**Who it is for**
- Children from eight up who like to build, and then want to drive what they built.
- We sell online under our own brand and ship by parcel. We expect returns when a car arrives broken, pulls to one side, or has joints too tight for a child.

**What it is**
- A construction kit of pins and beams that makes a radio-controlled off-road buggy: an open two-seater with roll cage, opening doors and a spare wheel.
- The handset is a separate project.

**The build**
- At least 200 loose pieces.
- Fits the 8 mm system that customers own: holes 4.9 mm at 8 mm pitch, counterbored 6.2 x 0.8 mm; beams 7.8 mm thick; cross axles 4.8 mm over arms of 1.8 mm.
- No joint needs more than 35 N by hand.

**The finished car**
- Within 280 x 155 x 120 mm with doors shut, at any steering angle; at most 550 g.
- At least 1 m/s on a hard floor; pulls away on short carpet; clears 15 mm.
- Turns round in a hallway 1 m wide.
- Runs straight when the steering is let go. The owner can correct a drift without opening the car.
- Radio reach 15 m.
- 3.7 V rechargeable supply: 20 minutes of driving, recharged from USB within 4 hours.

**Knocks and safety**
- Any wheel takes 100 N from below; a front wheel also takes 100 N from ahead.
- The packed kit survives a parcel drop of 0.8 m ready to build.
- Indoor floors and dry paths, 0 to 40 °C. No water.
- EN 71-1 and EN IEC 62115. The battery is reached only with a tool.

**Business**
- 50,000 kits a year.
- A middle-priced toy: cost matters, but a return costs us more than a slightly better part.

## Design

**What the child builds, and what arrives finished**

The brief wants a long build and few returns. If the child also assembles gears and wiring, one badly meshed wheel means a dead car. I therefore put both motors, gears, cell and radio in a closed platform, assembled at the factory. It offers pin holes on its deck and on a ledge at each end. The body is about 260 loose pieces on the 8 mm grid.

Wheelbase is 112 mm, fourteen pitches, which leaves room for bonnet, seats and tail. Track is 100 mm. Tyres of 56 mm put the axles at 28 mm, so the belly can lie at 20 mm.

**Steer the front wheels, or skid?**

Two drive motors, one a side, would save the steering parts. To turn on the spot, though, the tyres must scrub sideways on arms of 56 mm, while the drive acts on arms of only 50 mm. That takes wheelspin, which is jerky on carpet and drains the cell. I steer the front wheels by 20 degrees each way instead. The turning radius at the rear axle is 112 / tan 20° = 308 mm, and the outer tyre sweeps a circle of about 0.8 m.

At lock a front tyre's inner shoulder swings in to about 28 mm from the centre plane. The platform is 28 mm to each side, so its nose narrows to 25.5 mm, and the front ledge has five holes where the rear has seven.

**Drive**

At 550 g the car weighs 5.4 N. With a carpet resistance of 0.15, it asks 5.4 x 0.15 x 28 = 23 mN m of the rear axle. A 130-size motor through 30/10 x 30/10 x 32/12 = 24:1 gives an estimated 20 mN m in steady running and 55 at stall, so carpet is for short runs at lower speed. At 425 rpm the tyre runs at 1.25 m/s.

Both wheels sit on one hexagon shaft of drawn C45, 4 mm across flats. A differential would turn more easily, but adds gears and play. I accept some scrub in bends.

100 N under a rear tyre acts 23 mm outside its bearing. That is 2,300 N mm on a section modulus of 6.7 mm³, or about 350 MPa. Drawn C45 of this size yields above 500 MPa and takes this; a plastic shaft of that size would not.

**Steering that comes back to straight**

A proportional servo needs a position sensor and finer control. A motor that pushes against a centring spring gives left, straight and right, which suits a hallway toy. The reduction is 36/10 x 48/10 = 17.3:1 to a toothed sector. Its arm of 9 mm moves a tie bar, and the bar swings both knuckles by arms of 12 mm.

The spring gives 15 mN m at the kingpins at straight and 18 at lock. At the sector, where the peg then stands 9.2 mm out, 18 becomes 18 x 9.2/12 = 13.8 mN m before friction, and an estimated 18 with it. The motor gives 23 there at a current limit of 0.36 A, and 21 when warm on a spent cell. Held at lock, it takes 0.9 W and should stay under 65 °C, which is to be tested.

The spring's crossed legs press on the tie bar's blade and on the peg of a trim lever. A driver turns that lever from below, and 10 degrees of it move the wheels by about 3. An O-ring holds the setting by friction.

**Knocks go into the shell**

100 N from ahead turns a front wheel about its kingpin with 1,800 N mm. It swings the wheel back until the knuckle's arm lies on the tub's wall, and there the wall takes the load. On the way the gears are driven backward, with no slipping clutch to spare them; the load on their teeth must be worked out before release, and that is to be tested.

From below, the two kingpins share the same moment over about 14 mm, roughly 126 N each. At 1.85 mm from the root of a 4 mm pin that is 37 MPa; acetal yields at about 65 at room temperature. The root's sharp corner raises the stress. It needs a radius, which isn't in the model yet, and a sum with notch and heat. Two ribs on the gear cover tie the upper bosses together from side to side.

**A roll cage that does not fold**

Beams on round pins make a four-bar linkage, and a child's hand would fold it. The rear pillars and outer roof beams therefore have a cross hole at the rear roof axle, which keys them square. What remains is a triangle with sides of 32, 86 and 96 mm and three hinges, and it stands stiff.

The spare hangs on a strut whose cross hole is turned by 53.13 degrees, so the wheel stands within about 3 degrees of upright.

**Joints for small hands**

Pins are acetal, 4.8 mm, with a slotted end and beads of 5.4 mm that sloping backs let out again. Cross holes measure 4.74 mm one way and 4.9 mm the other. They pinch two arms of the axle and let the wall spring, so that moulding scatter changes the grip less. I estimate 20 N for a pin, 7 to 15 N for most axle joints, and under 30 N for door and rim.

**Moulds**

At 50,000 kits, with many pieces used several times, injection moulding suits every plastic part. Beams, panels and shells are ABS, which holds size and colour. Pins, axles, knuckles and hubs are acetal for spring and low friction. Gears are acetal against PA6. Lamps are polycarbonate and tyres TPE, stretched over the rims.

Beams part at mid-thickness, with holes cored from both sides. Blocks whose holes cross need a slide. The shaft is sawn, the stub axles are headed, and the spring is coiled from 0.7 mm wire.

**Power, leads and radio**

One 700 mAh pouch cell lies behind a door with two tabs and a captive screw. With both motors at their limits, and 0.03 A for the electronics, it gives 1.4 + 0.36 + 0.03 = 1.79 A, so it lasts 0.7 / 1.79 h = 23 minutes even then. A USB-C port in the belly feeds a 0.3 A charger: 2.3 hours plus the tail of the charge. The controller keeps the motors off meanwhile.

Keyed plugs join cell, motors and switch to one board, with 26 AWG leads. The aerial is a 31 mm wire, a quarter wave at 2.4 GHz, under a plastic deck.

**Order of assembly and service**

The factory lays the rear axle, gears and drive motor into the tub from above. O-ring, trim lever, tie bar, knuckles, spring and steering gears follow, then the gear cover with its motor. Switch and board go in, and four screws from below close the shell. The cell goes in last and can be changed by itself.

The child builds nose, tail, scuttle and seats, then cage, panels and wheels.

**Check against the brief**

- Pieces: met, about 260 against 200. 8 mm interfaces: met on beams and axles (holes 4.9 mm at 8 mm, counterbores 6.2 x 0.8, beams 7.8, axles 4.8 over 1.8). Missed at the top of the deck's holes, which draft opens to 5.0 mm; their cores must start at 4.9 mm and taper by 0.2° instead of 0.6°, so that a 4.8 mm pin still passes at the bottom.
- Joint force: missed at the headlamps, otherwise to be tested. A single pin or axle is estimated under 30 N. A wheel goes onto two pins and a stub at once, and two friction pins alone would take 2 x 20 = 40 N. The wheels therefore have the kit's axle pins, which snap into the hub. Their cross ends of 4.8 mm slide freely in the rim's round holes, 4.86 mm at the narrowest, so that only the stub grips, with under 30 N. Beams that go onto two pins are pressed down end by end, which belongs in the test. A headlamp's two pins stand too close for that, 8 mm apart. The order of assembly still presses them into their beam together with the lamp, at 2 x 20 = 40 N. They must go into the beam one by one, and the lamp onto their studs after them; that change is still to be made, and the lamp's push to be tested. Whether the stub alone keeps a front wheel on is to be tested.
- Size: met. 249 mm long, about 140 mm wide at full lock, 107 mm high, within 280 x 155 x 120.
- Mass: planned at 420 g, the middle of an estimated 355 to 485 g. All of that is under 550; to be weighed.
- Speed and carpet: to be tested; 1.25 m/s expected on a hard floor.
- Clearance: met, 16.9 mm against 15, under the battery door's screw.
- Turning: to be tested. Geometry gives 0.8 m, but the solid rear axle and parallel steering arms will push it wider.
- Returning to straight: to be tested, and the weakest point. The spring's 15 mN m meets an estimated 13 of friction at rest, that of the unpowered motor and its gears included. If it sticks, the spring must be stiffer, and the motor's current limit higher to match.
- Trim from outside: met by layout; the O-ring's hold is to be tested.
- Reach: to be tested.
- Supply: met, 3.7 V. Driving time: 23 minutes by a new cell's capacity; to be tested at 0 °C, where the cell gives less. Charging: to be tested; 2.3 hours by capacity, plus the tail.
- Battery access: met; its door opens only with a screwdriver.
- Wheel loads, parcel drop, temperature range and both standards: to be tested.
- Cost: not costed; tools and parts must be priced before release. Some sixty different moulded shapes are a heavy tooling bill at this volume.

There is no suspension, and the cabin's steering wheel does not steer. I spend the money on the joints and the closed platform.

design.py (build123d, millimetres) builds the pieces and their assembly, and ends with product, the parts list, where each made piece names the folder of its shop programs. Its other words: bodies: what moves as one, the first standing still; joins: how the copies of a body hold; joints: a tree, each at 0 in the pose drawn; holds_by: the pair that keeps a setting, or hand, or load; stops: copies that meet at the end of a range; loops: pins that close a linkage; couples: gears, screws, belts and cables; rolls: how it runs on the floor; springs: their two ends; cables: drawn only; order: each copy with the way it comes from, and how far; show: about six seconds of the product at work; along: threaded on before the wire is fixed; window: a spring in windows of both bodies; yearly: how many are made in a year; spec: the ratings, loads, sizes and flows of such a product; drives: what moves each axis. Part 1 of 3:

FILE: design.py
"""Radio-controlled pin-and-beam buggy: a kit body on a powered platform. Sizes are in the car's frame: x runs aft from the front axle, y to its right."""

from collections import defaultdict
from contextlib import contextmanager
from functools import cache
from math import acos, asin, atan2, cos, degrees, dist, floor, hypot, pi, radians, sin, sqrt, tan

from build123d import *


# ---- The kit's standard faces (8 mm pin-and-beam system)
PITCH = 8
WIDE, THICK, THIN = 7.4, 7.8, 3.9
HOLE_D, CBORE_D, CBORE_H = 4.9, 6.2, 0.8
HALF, GRIP_LONG = PITCH / 2, THICK - CBORE_H
AXLE_D, ARM = 4.8, 1.8
# A cross hole pinches the tips of two arms and is clear elsewhere, so that its wall springs oval: an axle slides with 7 to 15 N, in door and rim with under 30
CROSS_TIGHT, CROSS_FREE, CROSS_ARM = 4.74, 4.9, 1.88
SLIT, SLIT_LONG, SLIT_FROM = 1, 5, 3  # the relief behind a beam's cross hole
GRIP = 0.04  # a stud's socket is this much tight on each side; as in any such kit, the moulds of these faces are held to 0.02
PIN_D, PIN_BORE, BEAD_D, RIB_D, COLLAR_D = 4.8, 3.1, 5.4, 4.95, 6.0
PIN_SLOT, SLOT_LONG = 1.2, 6
STUD_D, STUD_H = 4.8, 1.7
WAIST_D, FLANGE = 6.5, 1.0
POCKET_DEEP, THIN_POCKET_DEEP = 2.0, 1.2
JOINER_D, JOINER_SLOT, EXHAUST_D = 7.9, 1.8, 8.2
DRAFT, CORE_DRAFT = 0.6, 0.8
SEAT_BEND = 53.13
LAMP_H = 3.2
BALL_D, BALL_OUT = 5.8, 4.2
STEERING_WHEEL_R, STEERING_RING_D, STEERING_HUB = 9.8, 2.4, 10.5

# ---- Wheels
WHEELBASE, TRACK = 112, 100
TYRE_D, TYRE_W, TREAD_BLOCKS, TREAD_H = 56, 30, 16, 1.8
TYRE_BEAD_D, TYRE_HOLLOW_D = 31.2, 46.8  # the bead is stretched onto the rim, and off its core
RIM_D, RIM_W, RIM_BORE, RIM_BAND_D, RIM_BAND_W = 31.6, 24, 27.6, 33.2, 18
RIM_OFFSET = 2  # the rim's hub lies this far off its middle
AXLE_Z = TYRE_D / 2

# ---- Panels
BONNET_LONG, BONNET_CREASE, BONNET_FOLD, BONNET_DROOP, SKIN = 80, 19, 31, 3, 1.4
BONNET_RIB = 64
BONNET_BOSS = (32, -8)  # the outer pin hole, across and up from the inner one
DOOR_LONG, DOOR_TUBE_D, DOOR_TUBE_Z, DOOR_LOW_Z = 37, 10.4, 9.5, -6.8
DOOR_SCOOP, DOOR_WINDOW, DOOR_REBATE = 12.5, (16, 31), (1.3, 0.6)
DOOR_SKIRT = [(0, 6.1), (0, -3.4), (8.8, -3.4), (DOOR_LONG - 4.5, 1.6), (DOOR_LONG - 0.5, 6.1)]

# ---- Platform shells
NOSE_X, TAIL_X, HALF_W = -24, 136, 28
NOSE_HALF_W, WAIST_X = 25.5, (27, 32)  # room for the steered tyres
BELLY_Z, SEAM_Z, DECK_Z, HUMP_Z, HUMP_X = 20, 33.6, 47.9, 55.9, 104
FLOOR, WALL, RIB, LAP = 1.6, 2.3, 1.5, 1.5
FLOOR_Z, CEILING_Z = BELLY_Z + FLOOR, DECK_Z - FLOOR
TUB_PARTING, COVER_PARTING = 21, 47
RAMP = ((124, BELLY_Z), (TAIL_X, BELLY_Z + PITCH))  # the belly rises to the tail
LEDGE_X, LEDGE_Z = (NOSE_X - HALF, TAIL_X + HALF), (24, 32)
LEDGE_REACH = (2, 3)  # holes to each side of the middle one; the front ledge stops short of the steered tyres
LEDGE_HOLES = [(x, PITCH * k, z) for x, z, reach in zip(LEDGE_X, LEDGE_Z, LEDGE_REACH) for k in range(-reach, reach + 1)]
DECK_ROW, SILL_X = (44, 52, 60), 68
DECK_HOLES = [(x, y) for x in DECK_ROW for y in (-24, 24)] + [(SILL_X, y) for y in (-16, 16)]
HUMP_HOLES = [(TAIL_X - PITCH / 2, y) for y in (-8, 0, 8)]
PILOT_D, CLEAR_D, BOSS_D, WELL_D = 1.7, 2.4, 4.4, 5.2  # for 2.2 tapping screws
COVER_SCREWS = [(x, y) for x in (25.5, 126) for y in (-17, 17)]
WELL_Z = SEAM_Z - 2
RUN, LEAD_IN = 0.2, 0.4  # play and entry chamfer of the platform's moulded pivots

# ---- Rear drive, 30/10 x 30/10 x 32/12 = 24:1
MODULE, SHIFT, BACKLASH = 0.5, 0.3, 0.08
PINION_ADDENDUM, WHEEL_ADDENDUM = 0.9, 0.95
MESH_SET = 0.06  # the axes stand this much closer, since the load drives the gears apart by their play
PINION_T, FIRST_T, SECOND_T, AXLE_T = 10, (30, 10), (30, 12), 32
MOTOR_D, MOTOR_FLATS, MOTOR_LONG = 20, 15, 25  # 130-size can
MOTOR_BOSS_D, MOTOR_BOSS_H, MOTOR_TAIL_D, MOTOR_TAIL_H = 6.15, 1.7, 10, 2.3
MOTOR_SHAFT_D, MOTOR_SHAFT = 2, 8
PINION_W, SECOND_STEP = 3.4, 3.4
GEAR_PIN_D, GEAR_BORE = 2, 2.14
GATE_D, GATE_DIMPLE = 0.7, (1.1, 0.25)  # gears are gated on web or hub, clear of the teeth; a dimple keeps the scar under a face that runs
GATE_R = {"pinion": 1.5, "first": 4, "second": 1.85, "axle": 4.9, "steering": 1.85}
GEAR_Z = SEAM_Z - GEAR_PIN_D / 2
SECOND_X = WHEELBASE - sqrt((MODULE * (SECOND_T[1] + AXLE_T) / 2 - MESH_SET) ** 2 - (GEAR_Z - AXLE_Z) ** 2)
FIRST_X = SECOND_X - MODULE * (FIRST_T[1] + SECOND_T[0]) / 2 + MESH_SET
DRIVE_X, DRIVE_Y = FIRST_X - MODULE * (PINION_T + FIRST_T[0]) / 2 + MESH_SET, 5
CHEEK_Y, CHEEK = (7.9, 20.5), (2.8, 3.2)  # the gears run between these two ribs
GEAR_Y, GEAR_LONG = CHEEK_Y[0] + 0.2, CHEEK_Y[1] - CHEEK_Y[0] - 0.4
GEAR_PIN_Y, GEAR_PIN_LONG = 6.4, 16
AXLE_GEAR_Y, AXLE_GEAR_W = 15.5, 4
AXLE_GEAR_HUB = (7, 3)
SHAFT_AF, SHAFT_LONG = 4, 72  # drawn bar: it bears 165 N on each wheel
JOURNAL_D, JOURNAL_Y, SLEEVE_D = 7, 23, 8.2
FRONT_HUB_Y, REAR_HUB_Y = TRACK / 2 - RIM_OFFSET - PITCH, TRACK / 2 + RIM_OFFSET - PITCH

# ---- Steering, 36/10 x 48/10 = 17.3:1 to the sector, and by the arms' 12/9 23:1 to the kingpins
STEER_T, SECTOR_T, SECTOR_TEETH = (36, 10), 48, 11
LOCK, KINGPIN_Y, KINGPIN_D, KINGPIN_LONG, STEER_ARM, SECTOR_ARM, PEG_D = 20, 32, 4, 3.9, 12, 9, 3
STEER_GEAR_WAY, STEER_MOTOR_WAY = 143, -80
TIE_Z, TIE_H, TIE_W = FLOOR_Z + RUN, 2, 5
TIE_MIDDLE, TIE_END_H = 18, 3.4  # it is low under the sector, and high outside it
SECTOR_Z, SECTOR_H, STEER_PIN_Z = 24, 2.6, FLOOR_Z - 0.6
PLATE_Z, PLATE_H, PLATE_RIB_H, MOTOR_SEAT = 32, 1.5, 6, 1.5
STEER_GEAR_LONG = PLATE_Z - SECTOR_Z - 0.2
PLATE_SCREWS = [(-6, 19.5), (-17, -17)]
# Kingpins, their seats and the stub axles bear 150 N on a wheel from below; the arm's nose and its stop, 110 N from ahead.
KNUCKLE_D, KNUCKLE_H, KNUCKLE_BACK, KNUCKLE_OUT, BEARING_D = 7, 10.6, 6.3, 4, 6.6
STUB_FLOAT, KINGPIN_BOSS_DRAFT = 0.35, 3  # the hub runs on the knuckle's nose, and its bar passes clear of the kingpin's tapered boss
LUG_D, LUG_H, LUG_ROOT = 7.2, 4, 13
ARM_W, ARM_H, ARM_NOSE = 5.6, 3.8, (13.2, 18)  # at lock, this stretch of the tub's wall stops the arm's nose
STUB_D, STUB_LONG, STUB_HEAD_D, STUB_HEAD_H = 4, 17.3, 6, 1.4
WINDOW_X = (-7, 15.2)
TURRET_X, TURRET_HALF_W = (-19, 4), 14.5
VENTS_X, VENT_W, VENT_Y = range(-16, 2, 4), 1.6, (8.5, 13)
# At the kingpins the spring gives 15 mN m at straight and 18 at lock; it turns the tyres and the unpowered motor back to straight.
# The motor gives the sector 23 mN m at the bridge's limit of 0.36 A, and 21 when warm on a spent cell.
SPRING_AT, SPRING_Z, SPRING_WIRE, SPRING_R = (-11, -15), 26, 0.7, 2.8
SPRING_TURNS, SPRING_PITCH, SPRING_LEG = 5, 0.75, 26.5
SPRING_CROSS, SPRING_PRELOAD = 16, 87  # degrees
SPRING_BOW = 0.2  # between coil and blade each loaded leg bows so far inward, onto the trim's peg; it is drawn straight
TRIM_X, TRIM_ARM, TRIM_D, TRIM_LOW = 3.5, 2.5, 5.2, 18.5
TRIM_TURN, TRIM_TAIL, TRIM_STOP_D, TRIM_H = 10, 6, 3, 1.5  # its turn sets the wheels by 3 degrees
CORD, O_RING_BORE, O_RING_SEAT = 1, 5, (6.8, 1.3)  # the trim's friction ring, squeezed by a fifth
RING_LEAD, SEAT_LEAD_H, STEM_LEAD_H, RING_EDGE_R = 20, 0.5, 0.8, 0.2  # seat and stem meet the ring with rounded lead-ins at the angle of ISO 3601-2

# ---- Electrics
CELL, CELL_X, CELL_PLAY = (25, 42, 8), 33.8, 0.7  # 802540 pouch with its protection board; it has this much room at each side
BAY_X, BAY_HALF_W, BAY_Z = (CELL_X - CELL_PLAY, 66.7), 21.9, 30
RECESS_X, RECESS_HALF_W = 29.8, 13.5  # the door's tabs stand here, ahead of the cell
PAD = (15, 30, 3)  # foam, squeezed by a third; the cell may swell by a tenth
PARTITION_X = CELL_X + CELL[0] + CELL_PLAY
POCKET_X, POCKET_Y = (PARTITION_X + 1.2, BAY_X[1]), (-9, 2.7)  # fingers reach the battery's plug here, behind the cell
PORT_X, PORT_Y = (POCKET_X[0], POCKET_X[0] + 7.4), (POCKET_Y[1] + RIB, BAY_HALF_W)  # the well of the charging port takes a USB-C plug's 12.35 x 6.5 grip
USB_SHELL, USB_MOUTH, USB_H = (8.94, 3.26), (8.34, 2.56), 7.5  # USB-C receptacle
HATCH_H, HATCH_SCREW_X, HATCH_TABS_Y, HATCH_TAB_W = 1.5, 70.6, (-8, 8), 6
DOOR_SCREW_LONG, DOOR_SCREW_THREAD, DOOR_SCREW_WAIST = 8, 3, 1.4  # M2, captive: undone, its thread rests on the retaining washer
RETAINER = (1.5, 4.5, 0.5)  # bore, outside and thickness
INSERT_D, INSERT_LONG, INSERT_Z = 3, 4, BELLY_Z + DOOR_SCREW_THREAD + RUN
BOARD_AT, BOARD = (50, 0, 36.4), (37, 36, 1.6)
BOARD_SCREWS, BOARD_RESTS = [(6, 14.5), (6, -14.5)], [(-11, -16.8), (-15, 15), (16, -16.8), (17.2, 17)]
SOCKETS = {"steering": (-11.5, 0), "drive": (11.5, -9.1), "switch": (11.5, 3.3)}  # JST PH, between their two pins
BATTERY_SOCKET, USB_AT = (sum(POCKET_X) / 2 - BOARD_AT[0], -3), (sum(PORT_X) / 2 - BOARD_AT[0], 11.5)  # both hang under the board
AERIAL_AT = (-15.5, 5.1)
SWITCH_AT, SWITCH_SCREWS, SWITCH_THROW = (101, -11, 26.5), 15, 3
WIRE_D, WIRE_BEND = 0.9, 3.2

# ---- The body's pose
PILLAR_FOOT = (36, 68)
WING_END, WING_RISE = (140, 72), 4.5
CARRIER_FOOT, SPARE_OUT = (132, 60), 19.5
SPINE_PIVOT, SPINE_RISE = (20, 68), 2
COLUMN_RISE, LATCH_RISE, DOOR_SWING = 28, 15, (-15, 38)  # a door swings from the seat's block to the bonnet
FRONT_WHEEL_TURN, REAR_WHEEL_TURN = -5, 70

FORE, AFT, LEFT, RIGHT, DOWN, UP = (Vector(v) for v in ((-1, 0, 0), (1, 0, 0), (0, -1, 0), (0, 1, 0), (0, 0, -1), (0, 0, 1)))
SIDES = (-1, 1)
BASE = (Align.CENTER, Align.CENTER, Align.MIN)
CUT = Mode.SUBTRACT


def toward(start, angle, length):
    return start[0] + length * cos(radians(angle)), start[1] + length * sin(radians(angle))


def bearing(start, end):
    return degrees(atan2(end[1] - start[1], end[0] - start[0]))


def knee(a, from_a, b, from_b):
    """Where two links from a and b meet, left of the line a to b."""
    d = dist(a, b)
    return toward(a, bearing(a, b) + degrees(acos((d * d + from_a**2 - from_b**2) / (2 * d * from_a))), from_a)


STEER_GEAR_AT = toward((0, 0), STEER_GEAR_WAY, MODULE * (SECTOR_T + STEER_T[1]) / 2 - MESH_SET)
STEER_PINS = [(0, 0), STEER_GEAR_AT]
STEER_MOTOR_AT = toward(STEER_GEAR_AT, STEER_MOTOR_WAY, MODULE * (PINION_T + STEER_T[0]) / 2 - MESH_SET)
PEG_AT_LOCK = toward((SECTOR_ARM - STEER_ARM, 0), LOCK, STEER_ARM)
SECTOR_LOCK = floor(10 * bearing((0, 0), PEG_AT_LOCK)) / 10
STEER_MOTOR_Z = PLATE_Z + PLATE_H + MOTOR_SEAT
TURRET_Z = STEER_MOTOR_Z + MOTOR_LONG + RUN
SPRING_X = SPRING_AT[0] + SPRING_R / sin(radians(SPRING_CROSS))  # where the legs cross
SPRING_ANGLE = 360 * SPRING_TURNS + 180 + 2 * SPRING_CROSS
SPRING_TOP = SPRING_Z + SPRING_PITCH * SPRING_ANGLE / 360

# Hole centres of the bent beams, each from its first hole, but the intake's from the hole at its corner
WING_HOLES = [(-PITCH * i, 0) for i in range(7)] + [(-8 * PITCH, -PITCH * i) for i in (2, 3, 4)]
SEAT_HOLES = [(PITCH * i, 0) for i in range(4)] + [toward((3 * PITCH, 0), SEAT_BEND, PITCH * i) for i in (1, 2, 3)]
INTAKE_HOLES = [(0, PITCH)] + [(PITCH * i, 0) for i in range(4)]


def row(count):
    return [(PITCH * i, 0) for i in range(count)]


WING_FOOT = toward(WING_END, WING_RISE + bearing((0, 0), WING_HOLES[-1]), hypot(*WING_HOLES[-1]))
SILL_LUG = (WING_FOOT[0] - PITCH, 4 * PITCH, WING_FOOT[1] + PITCH)


# ================================================================ Features that the pieces share


@cache
def cross(span, arm):
    """A cross with rounded tips."""
    with BuildSketch() as sketch:
        Rectangle(2 * span, arm)
        Rectangle(arm, 2 * span)
        Circle(span / 2, mode=Mode.INTERSECT)
    return sketch.sketch


@cache
def cross_bore(tight=CROSS_TIGHT, wider=0.0):
    """A cross hole's outline: it grips along Y."""
    with BuildSketch() as sketch:
        for span, turn in ((CROSS_FREE, 0), (tight, 90)):
            with BuildSketch():
                Circle((span + wider) / 2)
                Rectangle(2 * span, CROSS_ARM + wider, rotation=turn, mode=Mode.INTERSECT)
    return sketch.sketch


def outline(points, plane=Plane.XY):
    return plane * Face(Wire.make_polygon([(*p, 0) for p in points])) if sum(a[0] * b[1] - a[1] * b[0] for a, b in zip(points, [*points[1:], points[0]])) > 0 else outline(points[::-1], plane)


def turned(points, axis=Axis.Z, mode=Mode.ADD):
    """Revolves (radius, height) points about Z, or about X with the height along it."""
    section = outline(points, Plane.XZ) if axis == Axis.Z else outline([(h, r) for r, h in points], Plane.XZ)
    revolve(section, axis, mode=mode)


def block(x, y, z, mode=Mode.ADD, draft=0):
    """A box between pairs of limits. It rises from the first z to the second, and narrows by its draft."""
    face = outline([(x[0], y[0]), (x[1], y[0]), (x[1], y[1]), (x[0], y[1])], Plane.XY.offset(z[0]))
    raised(face, z[1] - z[0], draft, mode)


def raised(face, height, draft=DRAFT, mode=Mode.ADD):
    """Extrudes a face that looks up, upward or downward, narrowing as it goes."""
    for each in face.faces():
        add(Solid.extrude_taper(each if height > 0 else -each, (0, 0, height), draft) if draft else Solid.extrude(each, (0, 0, height)), mode=mode)


def drafted(face, height):
    """Extrudes a face to both sides of the mould's parting."""
    raised(face, height / 2)
    raised(face, -height / 2)


def post(at, d, z, draft=DRAFT, mode=Mode.ADD):
    """A round boss, or a cored hole, from the first z to the second."""
    high = abs(z[1] - z[0])
    plane = Plane((*at, z[0]), x_dir=AFT, z_dir=UP if z[1] > z[0] else DOWN)
    add(Solid.make_cone(d / 2, d / 2 - high * tan(radians(draft)), high, plane) if draft else Solid.make_cylinder(d / 2, high, plane), mode=mode)


def peg(at, d, z):
    """An upright pin without draft, chamfered at its second z."""
    back = LEAD_IN if z[1] > z[0] else -LEAD_IN
    post(at, d, (z[0], z[1] - back), 0)
    post(at, d, (z[1] - back, z[1]), 45)


def lead_in(at, d, z, way):
    """Chamfers the mouth, at z, of an upright hole that runs up (1) or down (-1) from there."""
    post(at, d + 2 * LEAD_IN, (z, z + way * (LEAD_IN + 0.1)), 45, CUT)


def rod(start, way, d, long, mode=Mode.ADD):
    add(Solid.make_cylinder(d / 2, long, Plane(start, z_dir=way)), mode=mode)


def pin_holes(places):
    """The kit's pin hole with both counterbores, along each place's z."""
    seat, r, big = THICK / 2 - CBORE_H, HOLE_D / 2, CBORE_D / 2
    low, high = -THICK / 2 - 0.15, THICK / 2 + 0.15
    lean = tan(radians(CORE_DRAFT))  # a core pin from each side; they meet in the middle
    wall = [(big + CBORE_H * lean, low), (big, -seat), (r + seat * lean / 2, -seat), (r - seat * lean / 2, 0), (r + seat * lean / 2, seat), (big, seat), (big + CBORE_H * lean, high)]
    tool = Solid.revolve(outline([(0, low), *wall, (0, high)], Plane.XZ), 360, Axis.Z)
    add([place * tool for place in places], mode=CUT)


def cross_hole(plane, long=THICK + 0.2):
    extrude(plane * cross_bore(), long / 2, both=True, mode=CUT)


def drafted_cross_hole(place, thick=THICK, slit=False):
    """A cross hole along the mould's pull: it is tight in its middle. A slit toward -X makes two jaws of its wall, which are set closer."""
    widen = thick * tan(radians(DRAFT))
    with BuildSketch(mode=Mode.PRIVATE) as plan:
        add(cross_bore(CROSS_TIGHT - 0.02 * slit, widen))
        if slit:
            Rectangle(SLIT_FROM + SLIT / 2, SLIT + widen, align=(Align.MAX, Align.CENTER))
            with Locations((-SLIT_FROM - SLIT / 2, 0)):
                Rectangle(SLIT + widen, SLIT_LONG)
    for side in SIDES:
        mouth = Pos(0, 0, side * thick / 2) * plan.sketch.face()
        add(place * Solid.extrude_taper(-mouth if side > 0 else mouth, (0, 0, -side * thick / 2), DRAFT), mode=CUT)


def waist(plane, long):
    """The ribbed wall round a cross hole."""
    extrude(plane * cross(WAIST_D + 0.3, ARM + 1.9), long)


def slot_face(a, b, d):
    with BuildSketch() as sketch:
        with Locations(((a[0] + b[0]) / 2, (a[1] + b[1]) / 2)):
            SlotCenterToCenter(dist(a, b), d, rotation=bearing(a, b))
    return sketch.sketch


def pockets(holes, height=0, thick=THICK):
    """The small three-cornered pockets between neighbouring holes, in both faces."""
    tools, deep = [], POCKET_DEEP if thick == THICK else THIN_POCKET_DEEP
    for a, b in zip(holes, holes[1:]):
        if abs(dist(a, b) - PITCH) < 0.01:
            middle = Pos((a[0] + b[0]) / 2, (a[1] + b[1]) / 2, height) * Rot(Z=bearing(a, b))
            for side in SIDES:
                corner = outline([(-1.05, 2.65 * side), (1.05, 2.65 * side), (0, 1.05 * side)])
                tools += [middle * Pos(0, 0, z) * Solid.extrude(corner, (0, 0, deep + 0.2)) for z in (-thick / 2 - 0.2, thick / 2 - deep)]
    add(tools, mode=CUT)


def beam(holes, corners=None, crosses=(), thick=THICK, turn=0):
    """A beam through its corners, with pin holes along Z, and cross holes at the numbers given, turned from its line."""
    corners = corners or (holes[0], holes[-1])
    with BuildPart() as part:
        with BuildSketch(mode=Mode.PRIVATE) as plan:
            for a, b in zip(corners, corners[1:]):
                add(slot_face(a, b, WIDE))
        drafted(plan.sketch, thick)
        round_holes = [Pos(*h) for i, h in enumerate(holes) if i not in crosses]
        if thick == THICK:
            pin_holes(round_holes)
        else:
            for place in round_holes:
                post(tuple(place.position)[:2], HOLE_D, (-thick, thick), 0, CUT)
                for side in SIDES:
                    post(tuple(place.position)[:2], CBORE_D, (side * (thick - CBORE_H * 2) / 2, side * thick), 0, CUT)
        pockets([h for i, h in enumerate(holes) if i not in crosses or turn], thick=thick)
        for i in crosses:
            way = bearing(holes[i - 1 if i else 1], holes[i])
            drafted_cross_hole(Pos(*holes[i]) * Rot(Z=way + turn), thick, slit=not turn)
    return part.part


def cross_head(x, way):
    """A flanged hub with a cross hole along Y at x. Its flanges run half a pitch against way, to a wall that joins them."""
    root = x - way * PITCH / 2
    with BuildSketch(Plane.XZ, mode=Mode.PRIVATE) as cheek:
        with Locations((x, 0)):
            Circle(WIDE / 2)
        with Locations(((x + root) / 2, 0)):
            Rectangle(PITCH / 2, WIDE)
    for y in (THICK / 2, FLANGE - THICK / 2):
        extrude(Pos(0, y, 0) * cheek.sketch, FLANGE, dir=LEFT)
    block(sorted((root, root + way * FLANGE)), (-THICK / 2, THICK / 2), (-WIDE / 2, WIDE / 2))
    block(sorted((root, x)), (-THICK / 2, THICK / 2), (-(ARM + 1.9) / 2, (ARM + 1.9) / 2))
    waist(Plane.XZ.shift_origin((x, 0, 0)).offset(-THICK / 2), THICK)
    cross_hole(Plane.XZ.shift_origin((x, 0, 0)))


def axle_socket(way):
    """The blind cross hole of a connector, along X from half a pitch out."""
    extrude(Plane.YZ.offset(way * PITCH / 2) * cross_bore(), PITCH, dir=AFT * way, mode=CUT)


def pin_end(way=1, modules=1, start=0.0):
    """One end of a friction pin along X: collar, ribbed shank, and two legs with a crescent bead each.

    A bead is the shank's own circle, moved outward: it fades toward the slot, and lies within the shank once its leg has bent. Its back slopes at 45 degrees; it goes in and out with about 20 N.
    """
    r, barb, tip = PIN_D / 2, (BEAD_D - PIN_D) / 2, modules * PITCH - 0.1
    catch = tip - CBORE_H
    shank = [(0, 0), (COLLAR_D / 2, 0), (COLLAR_D / 2, CBORE_H), (r, CBORE_H), (r, catch + barb), (r - 0.1, tip), (0, tip)]
    turned([(radius, start + way * x) for radius, x in shank], Axis.X)
    section = [(0, catch - 0.15), (r - barb - 0.1, catch - 0.15), (r, catch + barb - 0.05), (r, catch + barb), (r - barb - 0.05, tip), (0, tip)]
    bead = Solid.revolve(outline([(start + way * x, radius) for radius, x in section], Plane.XZ), 360, Axis.X)
    add([Pos(0, side * barb, 0) * bead for side in SIDES])
    for k in range(modules):
        block(sorted(start + way * (k * PITCH + x) for x in (1.6, 6.2)), (-RIB_D / 2, RIB_D / 2), (-0.3, 0.3))
    block(sorted(start + way * x for x in (tip - SLOT_LONG, tip + 1)), (-PIN_SLOT / 2, PIN_SLOT / 2), (-WIDE / 2, WIDE / 2), CUT)


def pin_bore(tip, end):
    """The hollow of a pin, cored along X from its tip."""
    long = abs(end - tip)
    add(Solid.make_cone(PIN_BORE / 2, PIN_BORE / 2 - long * tan(radians(DRAFT)), long, Plane((tip, 0, 0), z_dir=(end - tip, 0, 0))), mode=CUT)


def axle_bar(start, end):
    """A length of cross axle along X with tapered tips."""
    r = AXLE_D / 2
    with BuildPart(mode=Mode.PRIVATE) as bar:
        extrude(Plane.YZ.offset(start) * cross(AXLE_D, ARM), end - start)
        turned([(0, start), (r - 0.6, start), (r + 0.2, start + 0.8), (r + 0.2, end - 0.8), (r - 0.6, end), (0, end)], Axis.X, Mode.INTERSECT)
    return bar.part


# ================================================================ The kit's pieces


def make_beam_2():
    return beam(row(2))


def make_beam_3():
    return beam(row(3))


def make_beam_5():
    return beam(row(5))


def make_beam_7():
    return beam(row(7))


def make_beam_9():
    return beam(row(9))


def make_beam_11():
    return beam(row(11))


def make_rear_pillar():
    return beam(row(5), crosses=[4])  # its cross hole keys it to the rear roof axle


def make_roof_beam():
    return beam(row(11), crosses=[10])  # keyed to that axle too, it makes the cage's rear corner stiff


def make_strut():
    return beam(row(5), crosses=[4], turn=SEAT_BEND)  # its cross hole holds the spare wheel upright


def make_bumper_beam():
    return beam(row(5), crosses=[0, 4], thick=THIN)


def make_seat_beam():
    return beam(SEAT_HOLES, [SEAT_HOLES[i] for i in (0, 3, 6)], [0, 6])


def make_intake_beam():
    return beam(INTAKE_HOLES, [INTAKE_HOLES[i] for i in (0, 1, 4)], [4])


def make_wing_beam():
    upper, lower = WING_HOLES[6:8]
    ends = [toward(a, bearing(a, b), 7.6) for a, b in ((upper, lower), (lower, upper))]
    with BuildPart() as part:
        add(beam(WING_HOLES, [WING_HOLES[i] for i in (0, 6, 7, 9)], [0, 9]))
        for side in SIDES:  # the slot in the slanted leg, counterbored like a hole
            raised(slot_face(*ends, HOLE_D), side * THICK, -DRAFT, CUT)
            raised(Pos(0, 0, side * (THICK / 2 - CBORE_H)) * slot_face(*ends, CBORE_D), side, 0, CUT)
    return part.part


def cross_block(holes):
    """Pin holes along Z from the origin backward, and a cross hole along Y one pitch ahead."""
    centres = [(-x, 0) for x, _ in row(holes)]
    with BuildPart() as part:
        with BuildSketch(mode=Mode.PRIVATE) as plan:
            with Locations(centres[-1]):
                Circle(WIDE / 2)
                Rectangle((holes - 0.5) * PITCH + 0.1, WIDE, align=(Align.MIN, Align.CENTER))
        drafted(plan.sketch, THICK)
        cross_head(PITCH, 1)
        pin_holes([Pos(*c) for c in centres])
        if holes > 1:
            pockets(centres)
    return part.part


def make_cross_block():
    return cross_block(1)


def make_long_cross_block():
    return cross_block(2)


def make_tee():
    end = 1.5 * PITCH - 0.1
    with BuildPart() as part:
        cross_head(0, -1)
        waist(Plane.YZ.offset(HALF), end - HALF)
        rod((end, 0, 0), FORE, WIDE, FLANGE)
        axle_socket(1)
    return part.part


def eye():
    drafted(Face(Wire.make_circle(WIDE / 2)), THICK)


def eye_connector(ways):
    """A pin hole along Z, with a socket for an axle on one side or both."""
    end = 1.5 * PITCH - 0.1
    with BuildPart() as part:
        eye()
        for way in ways:
            turned([(r, way * x) for r, x in ((0, 0), (3.2, 0), (WIDE / 2 - 0.1, end - 3), (WIDE / 2 - 0.1, end), (0, end))], Axis.X)
            axle_socket(way)
        pin_holes([Pos()])
    return part.part


def make_eye_connector():
    return eye_connector([1])


def make_straight_connector():
    return eye_connector(SIDES)


def make_joiner():
    half, r, mouth = PITCH - 0.1, HOLE_D / 2, COLLAR_D / 2 + 0.04
    with BuildPart() as part:
        turned([(r, -half + CBORE_H), (mouth, -half + CBORE_H), (mouth, -half), (JOINER_D / 2, -half), (JOINER_D / 2, half), (mouth, half), (mouth, half - CBORE_H), (r, half - CBORE_H)], Axis.X)
        room = (BEAD_D + GRIP) / 2  # the pins' beads open into the slot in its side
        rod((-JOINER_SLOT / 2, 0, 0), AFT, 2 * room, JOINER_SLOT, CUT)
        block((-JOINER_SLOT / 2, JOINER_SLOT / 2), (-room, room), (0, -WIDE), CUT)
    return part.part


def bush(profile):
    with BuildPart() as part:
        turned([(0, profile[0][1]), *profile, (0, profile[-1][1])], Axis.X)
        cross_hole(Plane.YZ, 3 * PITCH)
    return part.part


def make_bush():
    with BuildPart() as part:
        waist(Plane.YZ.offset(-THICK / 2), THICK)
        for side in SIDES:
            rod((side * THICK / 2, 0, 0), FORE * side, WIDE, FLANGE)
        cross_hole(Plane.YZ)
    return part.part


def make_half_bush():
    h, big, small = THIN / 2, WIDE / 2, WAIST_D / 2
    return bush([(big, -h), (big, FLANGE - h), (small, FLANGE + 0.4 - h), (small, h - FLANGE - 0.4), (big, h - FLANGE), (big, h)])


def make_ring():
    h, r = THIN / 2, WIDE / 2
    return bush([(r - 0.35, -h), (r - 0.1, 0.3 - h), (r - 0.1, h - 0.8), (r, h - 0.6), (r, h - 0.3), (r - 0.35, h)])


def make_exhaust():
    return bush([(WAIST_D / 2, -THICK / 2), (EXHAUST_D / 2, THICK / 2 - FLANGE), (EXHAUST_D / 2, THICK / 2)])


def make_pin():
    with BuildPart() as part:
        pin_end(1)
        pin_end(-1)
        pin_bore(-PITCH, 0)
        pin_bore(PITCH, 0)
    return part.part


def make_long_pin():
    with BuildPart() as part:
        pin_end(1, 2)
        pin_end(-1)
        pin_bore(-PITCH, PITCH / 2)
        pin_bore(2 * PITCH, PITCH / 2)
    return part.part


def axle_pin(modules):
    with BuildPart() as part:
        pin_end(1)
        add(axle_bar(0.1 - modules * PITCH, CBORE_H + 0.6))
        pin_bore(PITCH, 1.5)
    return part.part


def make_axle_pin():
    return axle_pin(1)


def make_wing_pin():
    return axle_pin(1.5)


def make_long_axle_pin():
    return axle_pin(2)


def make_stud_pin():
    with BuildPart() as part:
        pin_end(1)
        rod((0, 0, 0), FORE, STUD_D, STUD_H)
        pin_bore(PITCH, -STUD_H - 1)
    return part.part


def make_ball_pin():
    with BuildPart() as part:
        pin_end(1)
        turned([(0, 0), (COLLAR_D / 2, 0), (COLLAR_D / 2, -0.5), (1.8, -0.9), (1.8, -BALL_OUT), (0, -BALL_OUT)], Axis.X)
        with Locations((-BALL_OUT, 0, 0)):
            Sphere(BALL_D / 2, rotation=(0, 90, 0))
        pin_bore(PITCH, 0.5)
        rod((1, 0, 0), FORE, 1.8, 1.5 + BALL_OUT, CUT)  # cores the ball out
    return part.part


def make_eye_pin():
    with BuildPart() as part:
        eye()
        rod((0, 0, 0), AFT, COLLAR_D, PITCH / 2)
        pin_end(1, start=PITCH / 2)
        pin_holes([Pos()])
        pin_bore(1.5 * PITCH, PITCH / 2 + 0.5)
    return part.part


def axle(modules):
    return axle_bar(0.1 - modules * PITCH / 2, modules * PITCH / 2 - 0.1)


def make_axle_2():
    return axle(2)


def make_axle_3():
    return axle(3)


def make_axle_4():
    return axle(4)


def make_axle_7():
    return axle(7)


def make_axle_8():
    return axle(8)


def make_axle_9():
    return axle(9)


def make_axle_12():
    return axle(12)


def make_lamp():
    grip = STUD_D / 2 - GRIP
    with BuildPart() as part:
        block((0.1 - PITCH, PITCH - 0.1), (-THICK / 2, THICK / 2), (0, LAMP_H), draft=DRAFT)
        block((-HALF - grip, HALF + grip), (-grip, grip), (0, 2), CUT)  # three thin walls and the middle pin spring against each stud
        post((0, 0), PITCH - 2 * grip, (2, 0), 0)
        for x in (-HALF, HALF):
            post((x, 0), STUD_D, (LAMP_H, LAMP_H + STUD_H))
            post((x, 0), 2.4, (2, LAMP_H + 0.5), DRAFT, CUT)
    return part.part


def make_steering_wheel():
    top = STEERING_HUB - THICK / 2
    ring_z = top - STEERING_RING_D / 2
    with BuildPart() as part:
        turned([(0, -THICK / 2), (WIDE / 2 - 0.1, -THICK / 2), (WIDE / 2, ring_z), (WIDE / 2 - 0.02, top + 0.3), (0, top + 0.3)])
        with Locations((0, 0, ring_z)):
            Torus(STEERING_WHEEL_R, STEERING_RING_D / 2)
        for way in (60, 180, 300):
            spoke = outline([(-1.3, -0.6), (1.3, -0.6), (1.3, 0.6), (-1.3, 0.6)], Plane.YZ.offset(2))
            extrude(Pos(0, 0, ring_z) * Rot(Z=way) * spoke, STEERING_WHEEL_R - 2)
        seat = THICK / 2 - CBORE_H
        post((0, 0), CBORE_D, (-THICK / 2, -seat), mode=CUT)
        for side in SIDES:
            post((0, 0), HOLE_D + GRIP, (side * seat, 0), CORE_DRAFT, CUT)
        post((0, 0), BEAD_D + 0.05, (seat, top + 1), -DRAFT, CUT)
    return part.part


def make_rim():
    """Axis Z; the deep side looks along +Z."""
    h, r, band, bore = RIM_W / 2, RIM_D / 2, RIM_BAND_D / 2, RIM_BORE / 2
    web = (-RIM_OFFSET - 1, -RIM_OFFSET + 1)
    lip = [(band - 0.15, RIM_BAND_W / 2 - 0.3), (r + 0.05, RIM_BAND_W / 2), (r, h - 0.3), (r - 0.3, h), (bore + 0.5, h), (bore + 0.1, h - 0.5), (bore, h - 2.2), (bore - 0.5, h - 2.8)]
    with BuildPart() as part:
        turned([(band, 0), *lip, (bore - 0.75, web[1]), (0, web[1]), (0, web[0]), (bore - 0.75, web[0]), *[(x, -z) for x, z in lip[::-1]]])
        centres = [toward((0, 0), 60 * k, PITCH) for k in range(6)]
        for end in (-THICK / 2, THICK / 2):
            for centre in centres:
                post(centre, 8.4, (-RIM_OFFSET, end - RIM_OFFSET))
            post((0, 0), 12, (-RIM_OFFSET, end - RIM_OFFSET))
        pin_holes([Pos(*c, -RIM_OFFSET) for c in centres])
        drafted_cross_hole(Pos(0, 0, -RIM_OFFSET))
        post((0, 0), 6.8, (THICK / 2 - RIM_OFFSET, -RIM_OFFSET + 1.5), DRAFT, CUT)
    return part.part


def make_tyre():
    """Axis Z. A hollow balloon carcass with four staggered rows of blocks."""
    r, h, seat, bead = TYRE_D / 2, TYRE_W / 2, TYRE_BEAD_D / 2, RIM_BAND_W / 2 + 0.1
    step = 360 / TREAD_BLOCKS
    with BuildPart() as part:
        with BuildSketch(Plane.XZ):
            with BuildLine():
                Polyline((17.6, h - 2.4), (17.2, bead), (seat, bead), (seat, RIM_W / 2), (16.8, h - 1.2))
                ThreePointArc((16.8, h - 1.2), (20, h - 0.1), (23.6, h - 1.3))
                ThreePointArc((23.6, h - 1.3), (r - TREAD_H - 0.6, 7.5), (r - TREAD_H, 0))
                ThreePointArc((17.6, h - 2.4), (20, h - 1.8), (22.5, h - 2.8))
                ThreePointArc((22.5, h - 2.8), (TYRE_HOLLOW_D / 2 - 0.3, 7), (TYRE_HOLLOW_D / 2, 0))
                mirror(about=Plane.XZ)
            make_face()
        revolve(axis=Axis.Z)
        crown = [(r - 2.4, 0), (r, 0), (r - 0.1, 3.8), (r - 0.5, 7.4), (r - 3, 7.4)]
        shoulder = [(r - 3, 7.4), (r - 0.5, 7.4), (r - 1.1, 10.4), (r - 2.2, 12.7), (23.4, h - 1.25), (22.9, h - 2.2)]
        blocks = []
        for section, side, shift in ((crown, 1, 0), (shoulder, 1, 0.5), (crown, -1, 0.5), (shoulder, -1, 0)):
            one = Solid.revolve(outline([(x, side * z) for x, z in section], Plane.XZ), 0.56 * step, Axis.Z)
            blocks += [Rot(Z=(k + shift - 0.28) * step) * one for k in range(TREAD_BLOCKS)]
        add(blocks)
    return part.part


def bonnet_top(x, y):
    """Height of the right bonnet panel's face over its pin; x runs aft to 0, y outward."""
    return WIDE / 2 + 0.1 + x * tan(radians(BONNET_DROOP)) - max(y - BONNET_CREASE, 0) * tan(radians(BONNET_FOLD))


def under_bonnet(below, thick, reach=45):
    """A folded slab that follows the panel's face, from below it by one depth, to a further thickness."""
    across = (-reach, BONNET_CREASE, BONNET_CREASE + reach)
    section = [(y, bonnet_top(reach, y) - below) for y in across] + [(y, bonnet_top(reach, y) - below - thick) for y in across[::-1]]
    long = BONNET_LONG + 2 * reach
    return Solid.extrude(outline(section, Plane.YZ.offset(reach)), (-long, 0, -long * tan(radians(BONNET_DROOP))))


def make_right_bonnet():
    """The origin is the mouth of the pin hole that carries it."""
    edge, (boss_y, boss_z), r = -WIDE / 2, BONNET_BOSS, WIDE / 2
    with BuildPart() as part:
        with BuildSketch(Plane.XY.offset(-20)):
            with BuildLine():
                Polyline((-70, edge), (0, edge), (0, boss_y + r - 0.3), (-11, boss_y + 2.6), (-70, 28))
                ThreePointArc((-70, 28), (-76.5, 25), (-78.8, BONNET_CREASE))
                ThreePointArc((-78.8, BONNET_CREASE), (-BONNET_LONG, 11), (-78.6, 2.5))
                ThreePointArc((-78.6, 2.5), (-75.4, -2), (-70, edge))
            make_face()
        extrude(amount=30)
        add(under_bonnet(0, SKIN), mode=Mode.INTERSECT)
        for y, z in ((0, 0), BONNET_BOSS):  # the two pin bosses at the rear edge
            with BuildPart():
                rod((-THICK, y, z), AFT, WIDE - 0.1, THICK)
                block((-THICK, 0), (y - r + 0.05, y + (r - 0.05) * (y == 0)), (z, z + 8))
                add(under_bonnet(0.3, -20), mode=CUT)
        rod((-THICK, boss_y, boss_z), AFT, WIDE - 0.1, THICK)
        with BuildPart():  # a rib runs forward from the inner boss
            block((-BONNET_RIB, -0.02), (BEAD_D / 2 + 0.1, BEAD_D / 2 + 1.7), (r, -r + 0.4), draft=DRAFT)
            extrude(outline([(-14, -r), (-BONNET_RIB - 1, bonnet_top(-BONNET_RIB, 0) - SKIN), (-BONNET_RIB - 1, -r)], Plane.XZ), PITCH, both=True, mode=CUT)
            add(under_bonnet(0.3, -20), mode=CUT)
        boss = (-11.2, boss_y)  # the upright boss, with a blind pin hole from below, and a round seat in its top
        post(boss, WIDE + 0.4, (boss_z + 1, boss_z + 4.3))
        post(boss, WIDE + 0.4, (boss_z + 1, boss_z - 3.9))
        post(boss, HOLE_D, (boss_z - 4, boss_z + 2.8), DRAFT, CUT)
        post(boss, CBORE_D, (boss_z + 4.1, boss_z + 6.5), -10, CUT)
        block((-10.5, 0), (-r, r), (bonnet_top(-10.5, 0) - 1, bonnet_top(0, 0) + 0.2))  # the step over the inner boss
        for y, z in ((0, 0), BONNET_BOSS):
            rod((0, y, z), FORE, HOLE_D, THICK if y == 0 else 6, CUT)
            rod((0, y, z), FORE, CBORE_D, CBORE_H, CUT)
        block((-THICK - 0.5, CBORE_H - THICK - 0.1), (-r - 1, BEAD_D / 2 + 0.05), (-r - 1, bonnet_top(-THICK, 0) - SKIN), CUT)
        block((-THICK - 0.5, CBORE_H - THICK - 0.1), (-BEAD_D / 2 - 0.05, BEAD_D / 2 + 0.05), (0, BEAD_D / 2 + 0.05), CUT)  # room for the pin's bead
        diamonds = []  # tread plate, in pairs that lean against each other
        for line, y in enumerate((0.5, 7.5, 14.5, 23, 29)):
            for k in range(8):
                x = -7 - 21 * (k // 2) - 7 * (k % 2) - 3.5 * (line % 2 == 0)
                if x < -76 or (line == 0 and x > -12) or (line == 4 and not -50 < x < -18) or (line == 3 and x < -70):
                    continue
                slope = tan(radians(BONNET_FOLD)) * (y > BONNET_CREASE)
                face = Plane((x, y, bonnet_top(x, y) - 0.1), x_dir=(1, 0, tan(radians(BONNET_DROOP))), z_dir=(-tan(radians(BONNET_DROOP)), slope, 1))
                foot = Wire.make_polygon([(3.6, 0, 0), (0, 1.6, 0), (-3.6, 0, 0), (0, -1.6, 0)])
                diamonds.append(face * Rot(Z=45 if (k + line) % 2 else -45) * Solid.make_loft([foot, Vertex(0, 0, 0.8)], ruled=True))
        add(diamonds)
    return part.part


def make_left_bonnet():
    with BuildPart() as part:
        add(mirror(make_right_bonnet(), Plane.XZ, mode=Mode.PRIVATE))
    return part.part


def make_right_door():
    """The origin is the mouth of the cross hole in its front edge; y is outward."""
    r, tube, (start, end) = WIDE / 2, DOOR_TUBE_D / 2, DOOR_WINDOW
    bore, z = tube - 1.1, DOOR_TUBE_Z
    with BuildPart() as part:
        rod((0, 0, z), AFT, DOOR_TUBE_D, DOOR_LONG)
        block((0, THICK), (-r, r), (DOOR_LOW_Z, z - 2))
        rod((0, 0, DOOR_LOW_Z), AFT, WIDE, THICK)
        extrude(outline(DOOR_SKIRT, Plane.XZ.offset(-r - 0.5)), 1.7, dir=LEFT)
        edge = [DOOR_SKIRT[2], DOOR_SKIRT[3]]  # a rebate runs along the skirt's lower edge
        extrude(outline([*[(x, low - 0.1) for x, low in edge], *[(x, low + DOOR_REBATE[0]) for x, low in edge[::-1]]], Plane.XZ.offset(-r - 0.5)), DOOR_REBATE[1], dir=LEFT, mode=CUT)
        block((0, DOOR_LONG), (0, r - 1), (z - tube, z - 3.4))
        block((0, DOOR_LONG), (-1.2, 1.2), (z + bore + 0.2, z + tube + 1.2))  # the lip along the top
        block((4, DOOR_LONG), (0, 2.3), (z + bore + 0.3, z + tube + 0.3))
        add(Solid.make_cone(bore, bore - DOOR_LONG * tan(radians(DRAFT)), DOOR_LONG, Plane((0, 0, z), z_dir=AFT)), mode=CUT)
        with BuildSketch(Plane.XZ.offset(-tube - 1)):  # the scoop in the outer wall
            with BuildLine():
                ThreePointArc((DOOR_SCOOP + 5, z + 3.6), (DOOR_SCOOP + 1.2, z + 1), (DOOR_SCOOP, z - 3.4))
                Polyline((DOOR_SCOOP, z - 3.4), (DOOR_LONG + 1, z - 3.4), (DOOR_LONG + 1, z + 3.6), (DOOR_SCOOP + 5, z + 3.6))
            make_face()
        extrude(amount=tube + 1, mode=CUT)
        with BuildSketch(Plane.XZ):  # the window through the inner wall
            with Locations(((start + end) / 2, z)):
                RectangleRounded(end - start, 6.8, 2.5)
        extrude(amount=tube + 1, mode=CUT)
        extrude(outline([(DOOR_LONG - 4.5, 0), (DOOR_LONG + 1, z - 2), (DOOR_LONG + 1, 0)], Plane.XZ), tube + 1, both=True, mode=CUT)  # clears the wing
        cross_hole(Plane((THICK / 2, 0, 0), x_dir=UP, z_dir=AFT))
        pin_holes([Plane.YZ.offset(THICK / 2).location * Pos(0, DOOR_LOW_Z)])
    return part.part


def make_left_door():
    with BuildPart() as part:
        add(mirror(make_right_door(), Plane.XZ, mode=Mode.PRIVATE))
    return part.part


# ================================================================ The platform's pieces


def plan(z, inset=0.0, start=NOSE_X):
    """The platform's outline at a height, from its nose or from further aft."""
    nose, shift = NOSE_HALF_W - inset, inset * 0.24
    half = [(NOSE_X + inset, nose), (WAIST_X[0] + shift, nose), (WAIST_X[1] + shift, HALF_W - inset)] if start == NOSE_X else [(start + inset, HALF_W - inset)]
    half.append((TAIL_X - inset, HALF_W - inset))
    with BuildSketch(Plane.XY.offset(z), mode=Mode.PRIVATE) as sketch:
        Polygon(*[(x, -y) for x, y in half], *half[::-1], align=None)
        ends = sketch.vertices().group_by(Axis.X)
        fillet(ends[0] + ends[-1], max(2 - inset, 0.6))
    return sketch.sketch


def hull(z, inset=0.0, start=NOSE_X):
    """The outline from the first height to the second, narrowing by the draft."""
    loft([plan(z[0], inset, start), plan(z[1], inset + abs(z[1] - z[0]) * tan(radians(DRAFT)), start)], ruled=True)


def under_ramp(lift):
    """Cuts away what lies under the belly's ramp, or under a ramp so much higher."""
    (x0, z0), (x1, z1) = RAMP
    extrude(outline([(x0, z0 + lift), (x1, z1 + lift), (x1 + 1, z1 + lift), (x1 + 1, z0 - 1), (x0, z0 - 1)], Plane.XZ), HALF_W + 1, both=True, mode=CUT)


def pilot(at, z):
    """The cored hole of a tapping screw, from its mouth."""
    post(at, PILOT_D + 0.1, z, CORE_DRAFT, CUT)


def u_slot(x, z, d, y):
    """The room of a shaft's seat along Y, open upward."""
    rod((x, y[0], z), RIGHT, d, y[1] - y[0])
    block((x - d / 2, x + d / 2), y, (z, SEAM_Z + 1))


def outward(side, inner, outer):
    return sorted((side * inner, side * outer))


def ring_section(before, lead, after):
    """A section through (radius, height) points; the two of its lead-in are rounded for the O-ring."""
    with BuildSketch(Plane.XZ) as sketch:
        add(outline([*before, *lead, *after]))
        fillet([sketch.vertices().sort_by_distance(corner)[0] for corner in lead], RING_EDGE_R)
    return sketch.sketch

def ring_seat():
    """The section of the O-ring's room, from the floor down. Its core runs out above the floor."""
    r, deep = O_RING_SEAT[0] / 2, O_RING_SEAT[1]
    lead = [(r, -SEAT_LEAD_H), (r + SEAT_LEAD_H * tan(radians(RING_LEAD)), 0)]
    return ring_section([(0, -deep), (r, -deep)], lead, [(r + CORD / 2, 0), (0, CORD)])


def make_tub():
    """The lower shell, in the car's frame."""
    lug_top = AXLE_Z - KNUCKLE_H / 2 - 0.1
    board_holes = [(BOARD_AT[0] + x, BOARD_AT[1] + y) for x, y in BOARD_SCREWS]
    switch_holes = [(SWITCH_AT[0], SWITCH_AT[1] + side * SWITCH_SCREWS / 2) for side in SIDES]
    trim_at, sump_r = (TRIM_X, SPRING_AT[1]), MODULE * (AXLE_T + 2) / 2 + 0.7
    motor_back = DRIVE_Y - MOTOR_LONG - 0.1
    usb_at = (BOARD_AT[0] + USB_AT[0], BOARD_AT[1] + USB_AT[1])
    with BuildPart() as part:
        # shell, with a ledge of pin holes at each end
        hull((TUB_PARTING, SEAM_Z))
        hull((TUB_PARTING, BELLY_Z))
        for x, z, reach, wall in zip(LEDGE_X, LEDGE_Z, LEDGE_REACH, (NOSE_X + 1, TAIL_X - 1)):
            parting = z - HALF + TUB_PARTING - BELLY_Z
            ledge = Pos(0, 0, parting) * slot_face((x, -reach * PITCH), (x, reach * PITCH), WIDE)
            raised(ledge, z + THICK / 2 - parting)
            raised(ledge, z - HALF - parting)
            block(sorted((x, wall)), ((0.3 - reach) * PITCH, (reach - 0.3) * PITCH), (z - HALF, z + 1.5), draft=DRAFT)
        with BuildPart(mode=CUT):  # its room, the rebate of the lapped seam, and windows for the knuckles
            hull((SEAM_Z, FLOOR_Z), WALL - 0.1)
            under_ramp(FLOOR / cos(radians(bearing(*RAMP))))
            raised(plan(SEAM_Z, WALL / 2), -LAP - 0.1, 0)
            for side in SIDES:
                block(WINDOW_X, outward(side, NOSE_HALF_W - WALL - 1, HALF_W), (SEAM_Z, FLOOR_Z), draft=DRAFT)
        with BuildPart():  # steering: lower kingpin lugs in the floor's plane, buttresses behind the lock stops, trim stops, posts
            for side in SIDES:
                with BuildSketch(Plane.XY.offset(TUB_PARTING), mode=Mode.PRIVATE) as lug:
                    root = NOSE_HALF_W - WALL - 1
                    add(outline([(way * half, side * y) for way, half, y in ((-1, LUG_ROOT / 2, root), (1, LUG_ROOT / 2, root), (1, LUG_D / 2 - 0.1, KINGPIN_Y), (-1, LUG_D / 2 - 0.1, KINGPIN_Y))]))
                    with Locations((0, side * KINGPIN_Y)):
                        Circle(LUG_D / 2)
                raised(lug.sketch, lug_top - TUB_PARTING)
                raised(lug.sketch, lug_top - LUG_H - TUB_PARTING)
                block((WINDOW_X[1] + 0.4, WINDOW_X[1] + 2.4), outward(side, 16.5, NOSE_HALF_W - 1.5), (FLOOR_Z, AXLE_Z + ARM_H / 2), draft=DRAFT)
                post(toward(trim_at, 180 + side * (TRIM_TURN + degrees(asin(TRIM_STOP_D / TRIM_TAIL))), TRIM_TAIL), TRIM_STOP_D, (FLOOR_Z, FLOOR_Z + TRIM_H), 0)
            for at in STEER_PINS:
                post(at, BOSS_D, (FLOOR_Z, SECTOR_Z - 0.1))
            post(SPRING_AT, 6.4, (FLOOR_Z, SPRING_Z - SPRING_WIRE / 2 - 0.1))
            post(SPRING_AT, BOSS_D, (FLOOR_Z, PLATE_Z - LEAD_IN))
            post(SPRING_AT, BOSS_D - 0.3, (PLATE_Z - LEAD_IN, PLATE_Z), 30)
            for at in PLATE_SCREWS:
                post(at, BOSS_D + 0.2, (FLOOR_Z, PLATE_Z))
            post(trim_at, TRIM_D + 4, (BELLY_Z, TRIM_LOW))
        with BuildPart():  # battery bay and charging well, with the board's posts on their roof
            for x, y in ((BAY_X, (-BAY_HALF_W, BAY_HALF_W)), ((RECESS_X, BAY_X[0]), (-RECESS_HALF_W, RECESS_HALF_W)), (PORT_X, PORT_Y)):
                block((x[0] - RIB - 0.1, x[1] + RIB + 0.1), (y[0] - RIB - 0.1, y[1] + RIB + 0.1), (FLOOR_Z, BAY_Z + RIB), draft=DRAFT)
            post((HATCH_SCREW_X, 0), 2 * INSERT_D + 0.1, (FLOOR_Z, INSERT_Z + INSERT_LONG))
            for at in board_holes:
                post(at, BOSS_D + 0.2, (BAY_Z + RIB, BOARD_AT[2]))
            for x, y in BOARD_RESTS:
                post((BOARD_AT[0] + x, BOARD_AT[1] + y), 2, (BAY_Z + RIB, BOARD_AT[2]))
        with BuildPart():  # gear sump
            rod((WHEELBASE, AXLE_GEAR_Y - 0.8 - RIB, AXLE_Z), RIGHT, 2 * (sump_r + RIB), AXLE_GEAR_W + 1.6 + 2 * RIB)
            split(bisect_by=Plane.XY.offset(BELLY_Z), keep=Keep.BOTTOM)
        with BuildPart():  # gearbox cheeks, motor cradle, switch posts and the wells of the cover's screws
            block((DRIVE_X - 6, SECOND_X + 3), (CHEEK_Y[0] - CHEEK[0], CHEEK_Y[0]), (FLOOR_Z, SEAM_Z), draft=DRAFT)
            block((FIRST_X - 3, SECOND_X + 3), (CHEEK_Y[1], CHEEK_Y[1] + CHEEK[1]), (FLOOR_Z, SEAM_Z), draft=DRAFT)
            block((DRIVE_X - 7.5, DRIVE_X + 7.5), (motor_back - RIB - 0.2, motor_back), (FLOOR_Z, SEAM_Z), draft=DRAFT)
            for y in (DRIVE_Y - 5, DRIVE_Y - 19):
                block((DRIVE_X - 6, DRIVE_X + 6), (y - RIB / 2, y + RIB / 2), (FLOOR_Z, GEAR_Z - MOTOR_FLATS / 2), draft=DRAFT)
            for at in switch_holes:
                post(at, BOSS_D + 0.2, (FLOOR_Z, SWITCH_AT[2]))
            for at in COVER_SCREWS:
                post(at, WELL_D + 2.6, (FLOOR_Z, SEAM_Z))
        under_ramp(0)
        with BuildPart(mode=CUT):  # seats of motor, gear pins and axle
            u_slot(DRIVE_X, GEAR_Z, MOTOR_BOSS_D + 0.1, (DRIVE_Y - 1, CHEEK_Y[0] + 1))
            u_slot(DRIVE_X, GEAR_Z, MOTOR_TAIL_D + 0.1, (motor_back - 3, motor_back + 1))
            for x in (FIRST_X, SECOND_X):
                u_slot(x, GEAR_Z, GEAR_PIN_D + 0.02, (DRIVE_Y, GEAR_PIN_Y + GEAR_PIN_LONG + 0.05))
            for side in SIDES:
                u_slot(WHEELBASE, AXLE_Z, JOURNAL_D + RUN, outward(side, HALF_W - WALL - 0.5, HALF_W + 1))
            rod((WHEELBASE, AXLE_GEAR_Y - 0.8, AXLE_Z), RIGHT, 2 * sump_r, AXLE_GEAR_W + 1.6)
        with BuildPart(mode=CUT):  # the bay's room, with notches for the door's tabs and a window for the battery's socket
            for x, half in ((BAY_X, BAY_HALF_W), ((RECESS_X, BAY_X[0] + 1), RECESS_HALF_W)):
                block((x[0] - 0.1, x[1] + 0.1), (-half - 0.1, half + 0.1), (BELLY_Z, BAY_Z), draft=DRAFT)
            for y in HATCH_TABS_Y:
                block((RECESS_X - RIB - 1, RECESS_X + 0.5), (y - HATCH_TAB_W / 2 - 0.4, y + HATCH_TAB_W / 2 + 0.4), (BAY_Z + RIB, FLOOR_Z), draft=DRAFT)
            block((POCKET_X[0] + 0.1, POCKET_X[1] - 0.1), (POCKET_Y[0] + 0.3, POCKET_Y[1] - 0.3), (BAY_Z - 0.1, BAY_Z + RIB))
            block((SWITCH_AT[0] - 2, SWITCH_AT[0] + 2), (SWITCH_AT[1] - 3.4, SWITCH_AT[1] + 3.4), (BELLY_Z, FLOOR_Z))
        with BuildPart():  # the cell lies against two flat walls: a short partition, and that of the charging well
            block((PARTITION_X, POCKET_X[0]), (POCKET_Y[0] - 5, POCKET_Y[0]), (BAY_Z + 0.1, BELLY_Z + 0.5), draft=DRAFT)
            block((PARTITION_X, BAY_X[1] + 1), (POCKET_Y[1], BAY_HALF_W + 1), (BAY_Z + 0.1, BELLY_Z), draft=DRAFT)
        with BuildPart(mode=CUT):  # the well, and the window of its receptacle
            block((PORT_X[0] - 0.1, PORT_X[1] + 0.1), PORT_Y, (BELLY_Z, BAY_Z), draft=DRAFT)
            block(*[(middle - size / 2 - 0.5, middle + size / 2 + 0.5) for middle, size in zip(usb_at, USB_SHELL[::-1])], (BAY_Z - 0.1, BAY_Z + RIB))
        with BuildPart(mode=CUT):  # cored holes
            for side in SIDES:
                post((0, side * KINGPIN_Y), KINGPIN_D + RUN, (lug_top - LUG_H, lug_top), 0)
            for at in STEER_PINS:
                post(at, GEAR_PIN_D - 0.03, (SECTOR_Z, STEER_PIN_Z), 0)
            post(trim_at, TRIM_D + RUN, (TRIM_LOW, FLOOR_Z), 0)
            revolve(Pos(*trim_at, FLOOR_Z) * ring_seat(), Axis((*trim_at, FLOOR_Z), UP))
            for at in COVER_SCREWS:
                post(at, WELL_D + 0.2, (BELLY_Z, WELL_Z))
                post(at, CLEAR_D, (WELL_Z, SEAM_Z), 0)
            post((HATCH_SCREW_X, 0), INSERT_D - GRIP, (INSERT_Z, INSERT_Z + INSERT_LONG + 0.1), 0)  # the door's screw draws the insert onto this hole's floor
            post((HATCH_SCREW_X, 0), CLEAR_D, (BELLY_Z, INSERT_Z), 0)
        for side in SIDES:
            lead_in((0, side * KINGPIN_Y), KINGPIN_D + RUN, lug_top, -1)
        for at in (*PLATE_SCREWS, SPRING_AT):
            pilot(at, (PLATE_Z, FLOOR_Z + 2))
        for at in board_holes:
            pilot(at, (BOARD_AT[2], BAY_Z + 1))
        for at in switch_holes:
            pilot(at, (SWITCH_AT[2], BELLY_Z))
        pin_holes([Pos(*at) for at in LEDGE_HOLES])
        for z in LEDGE_Z:
            pockets([at[:2] for at in LEDGE_HOLES if at[2] == z], z)
    return part.part
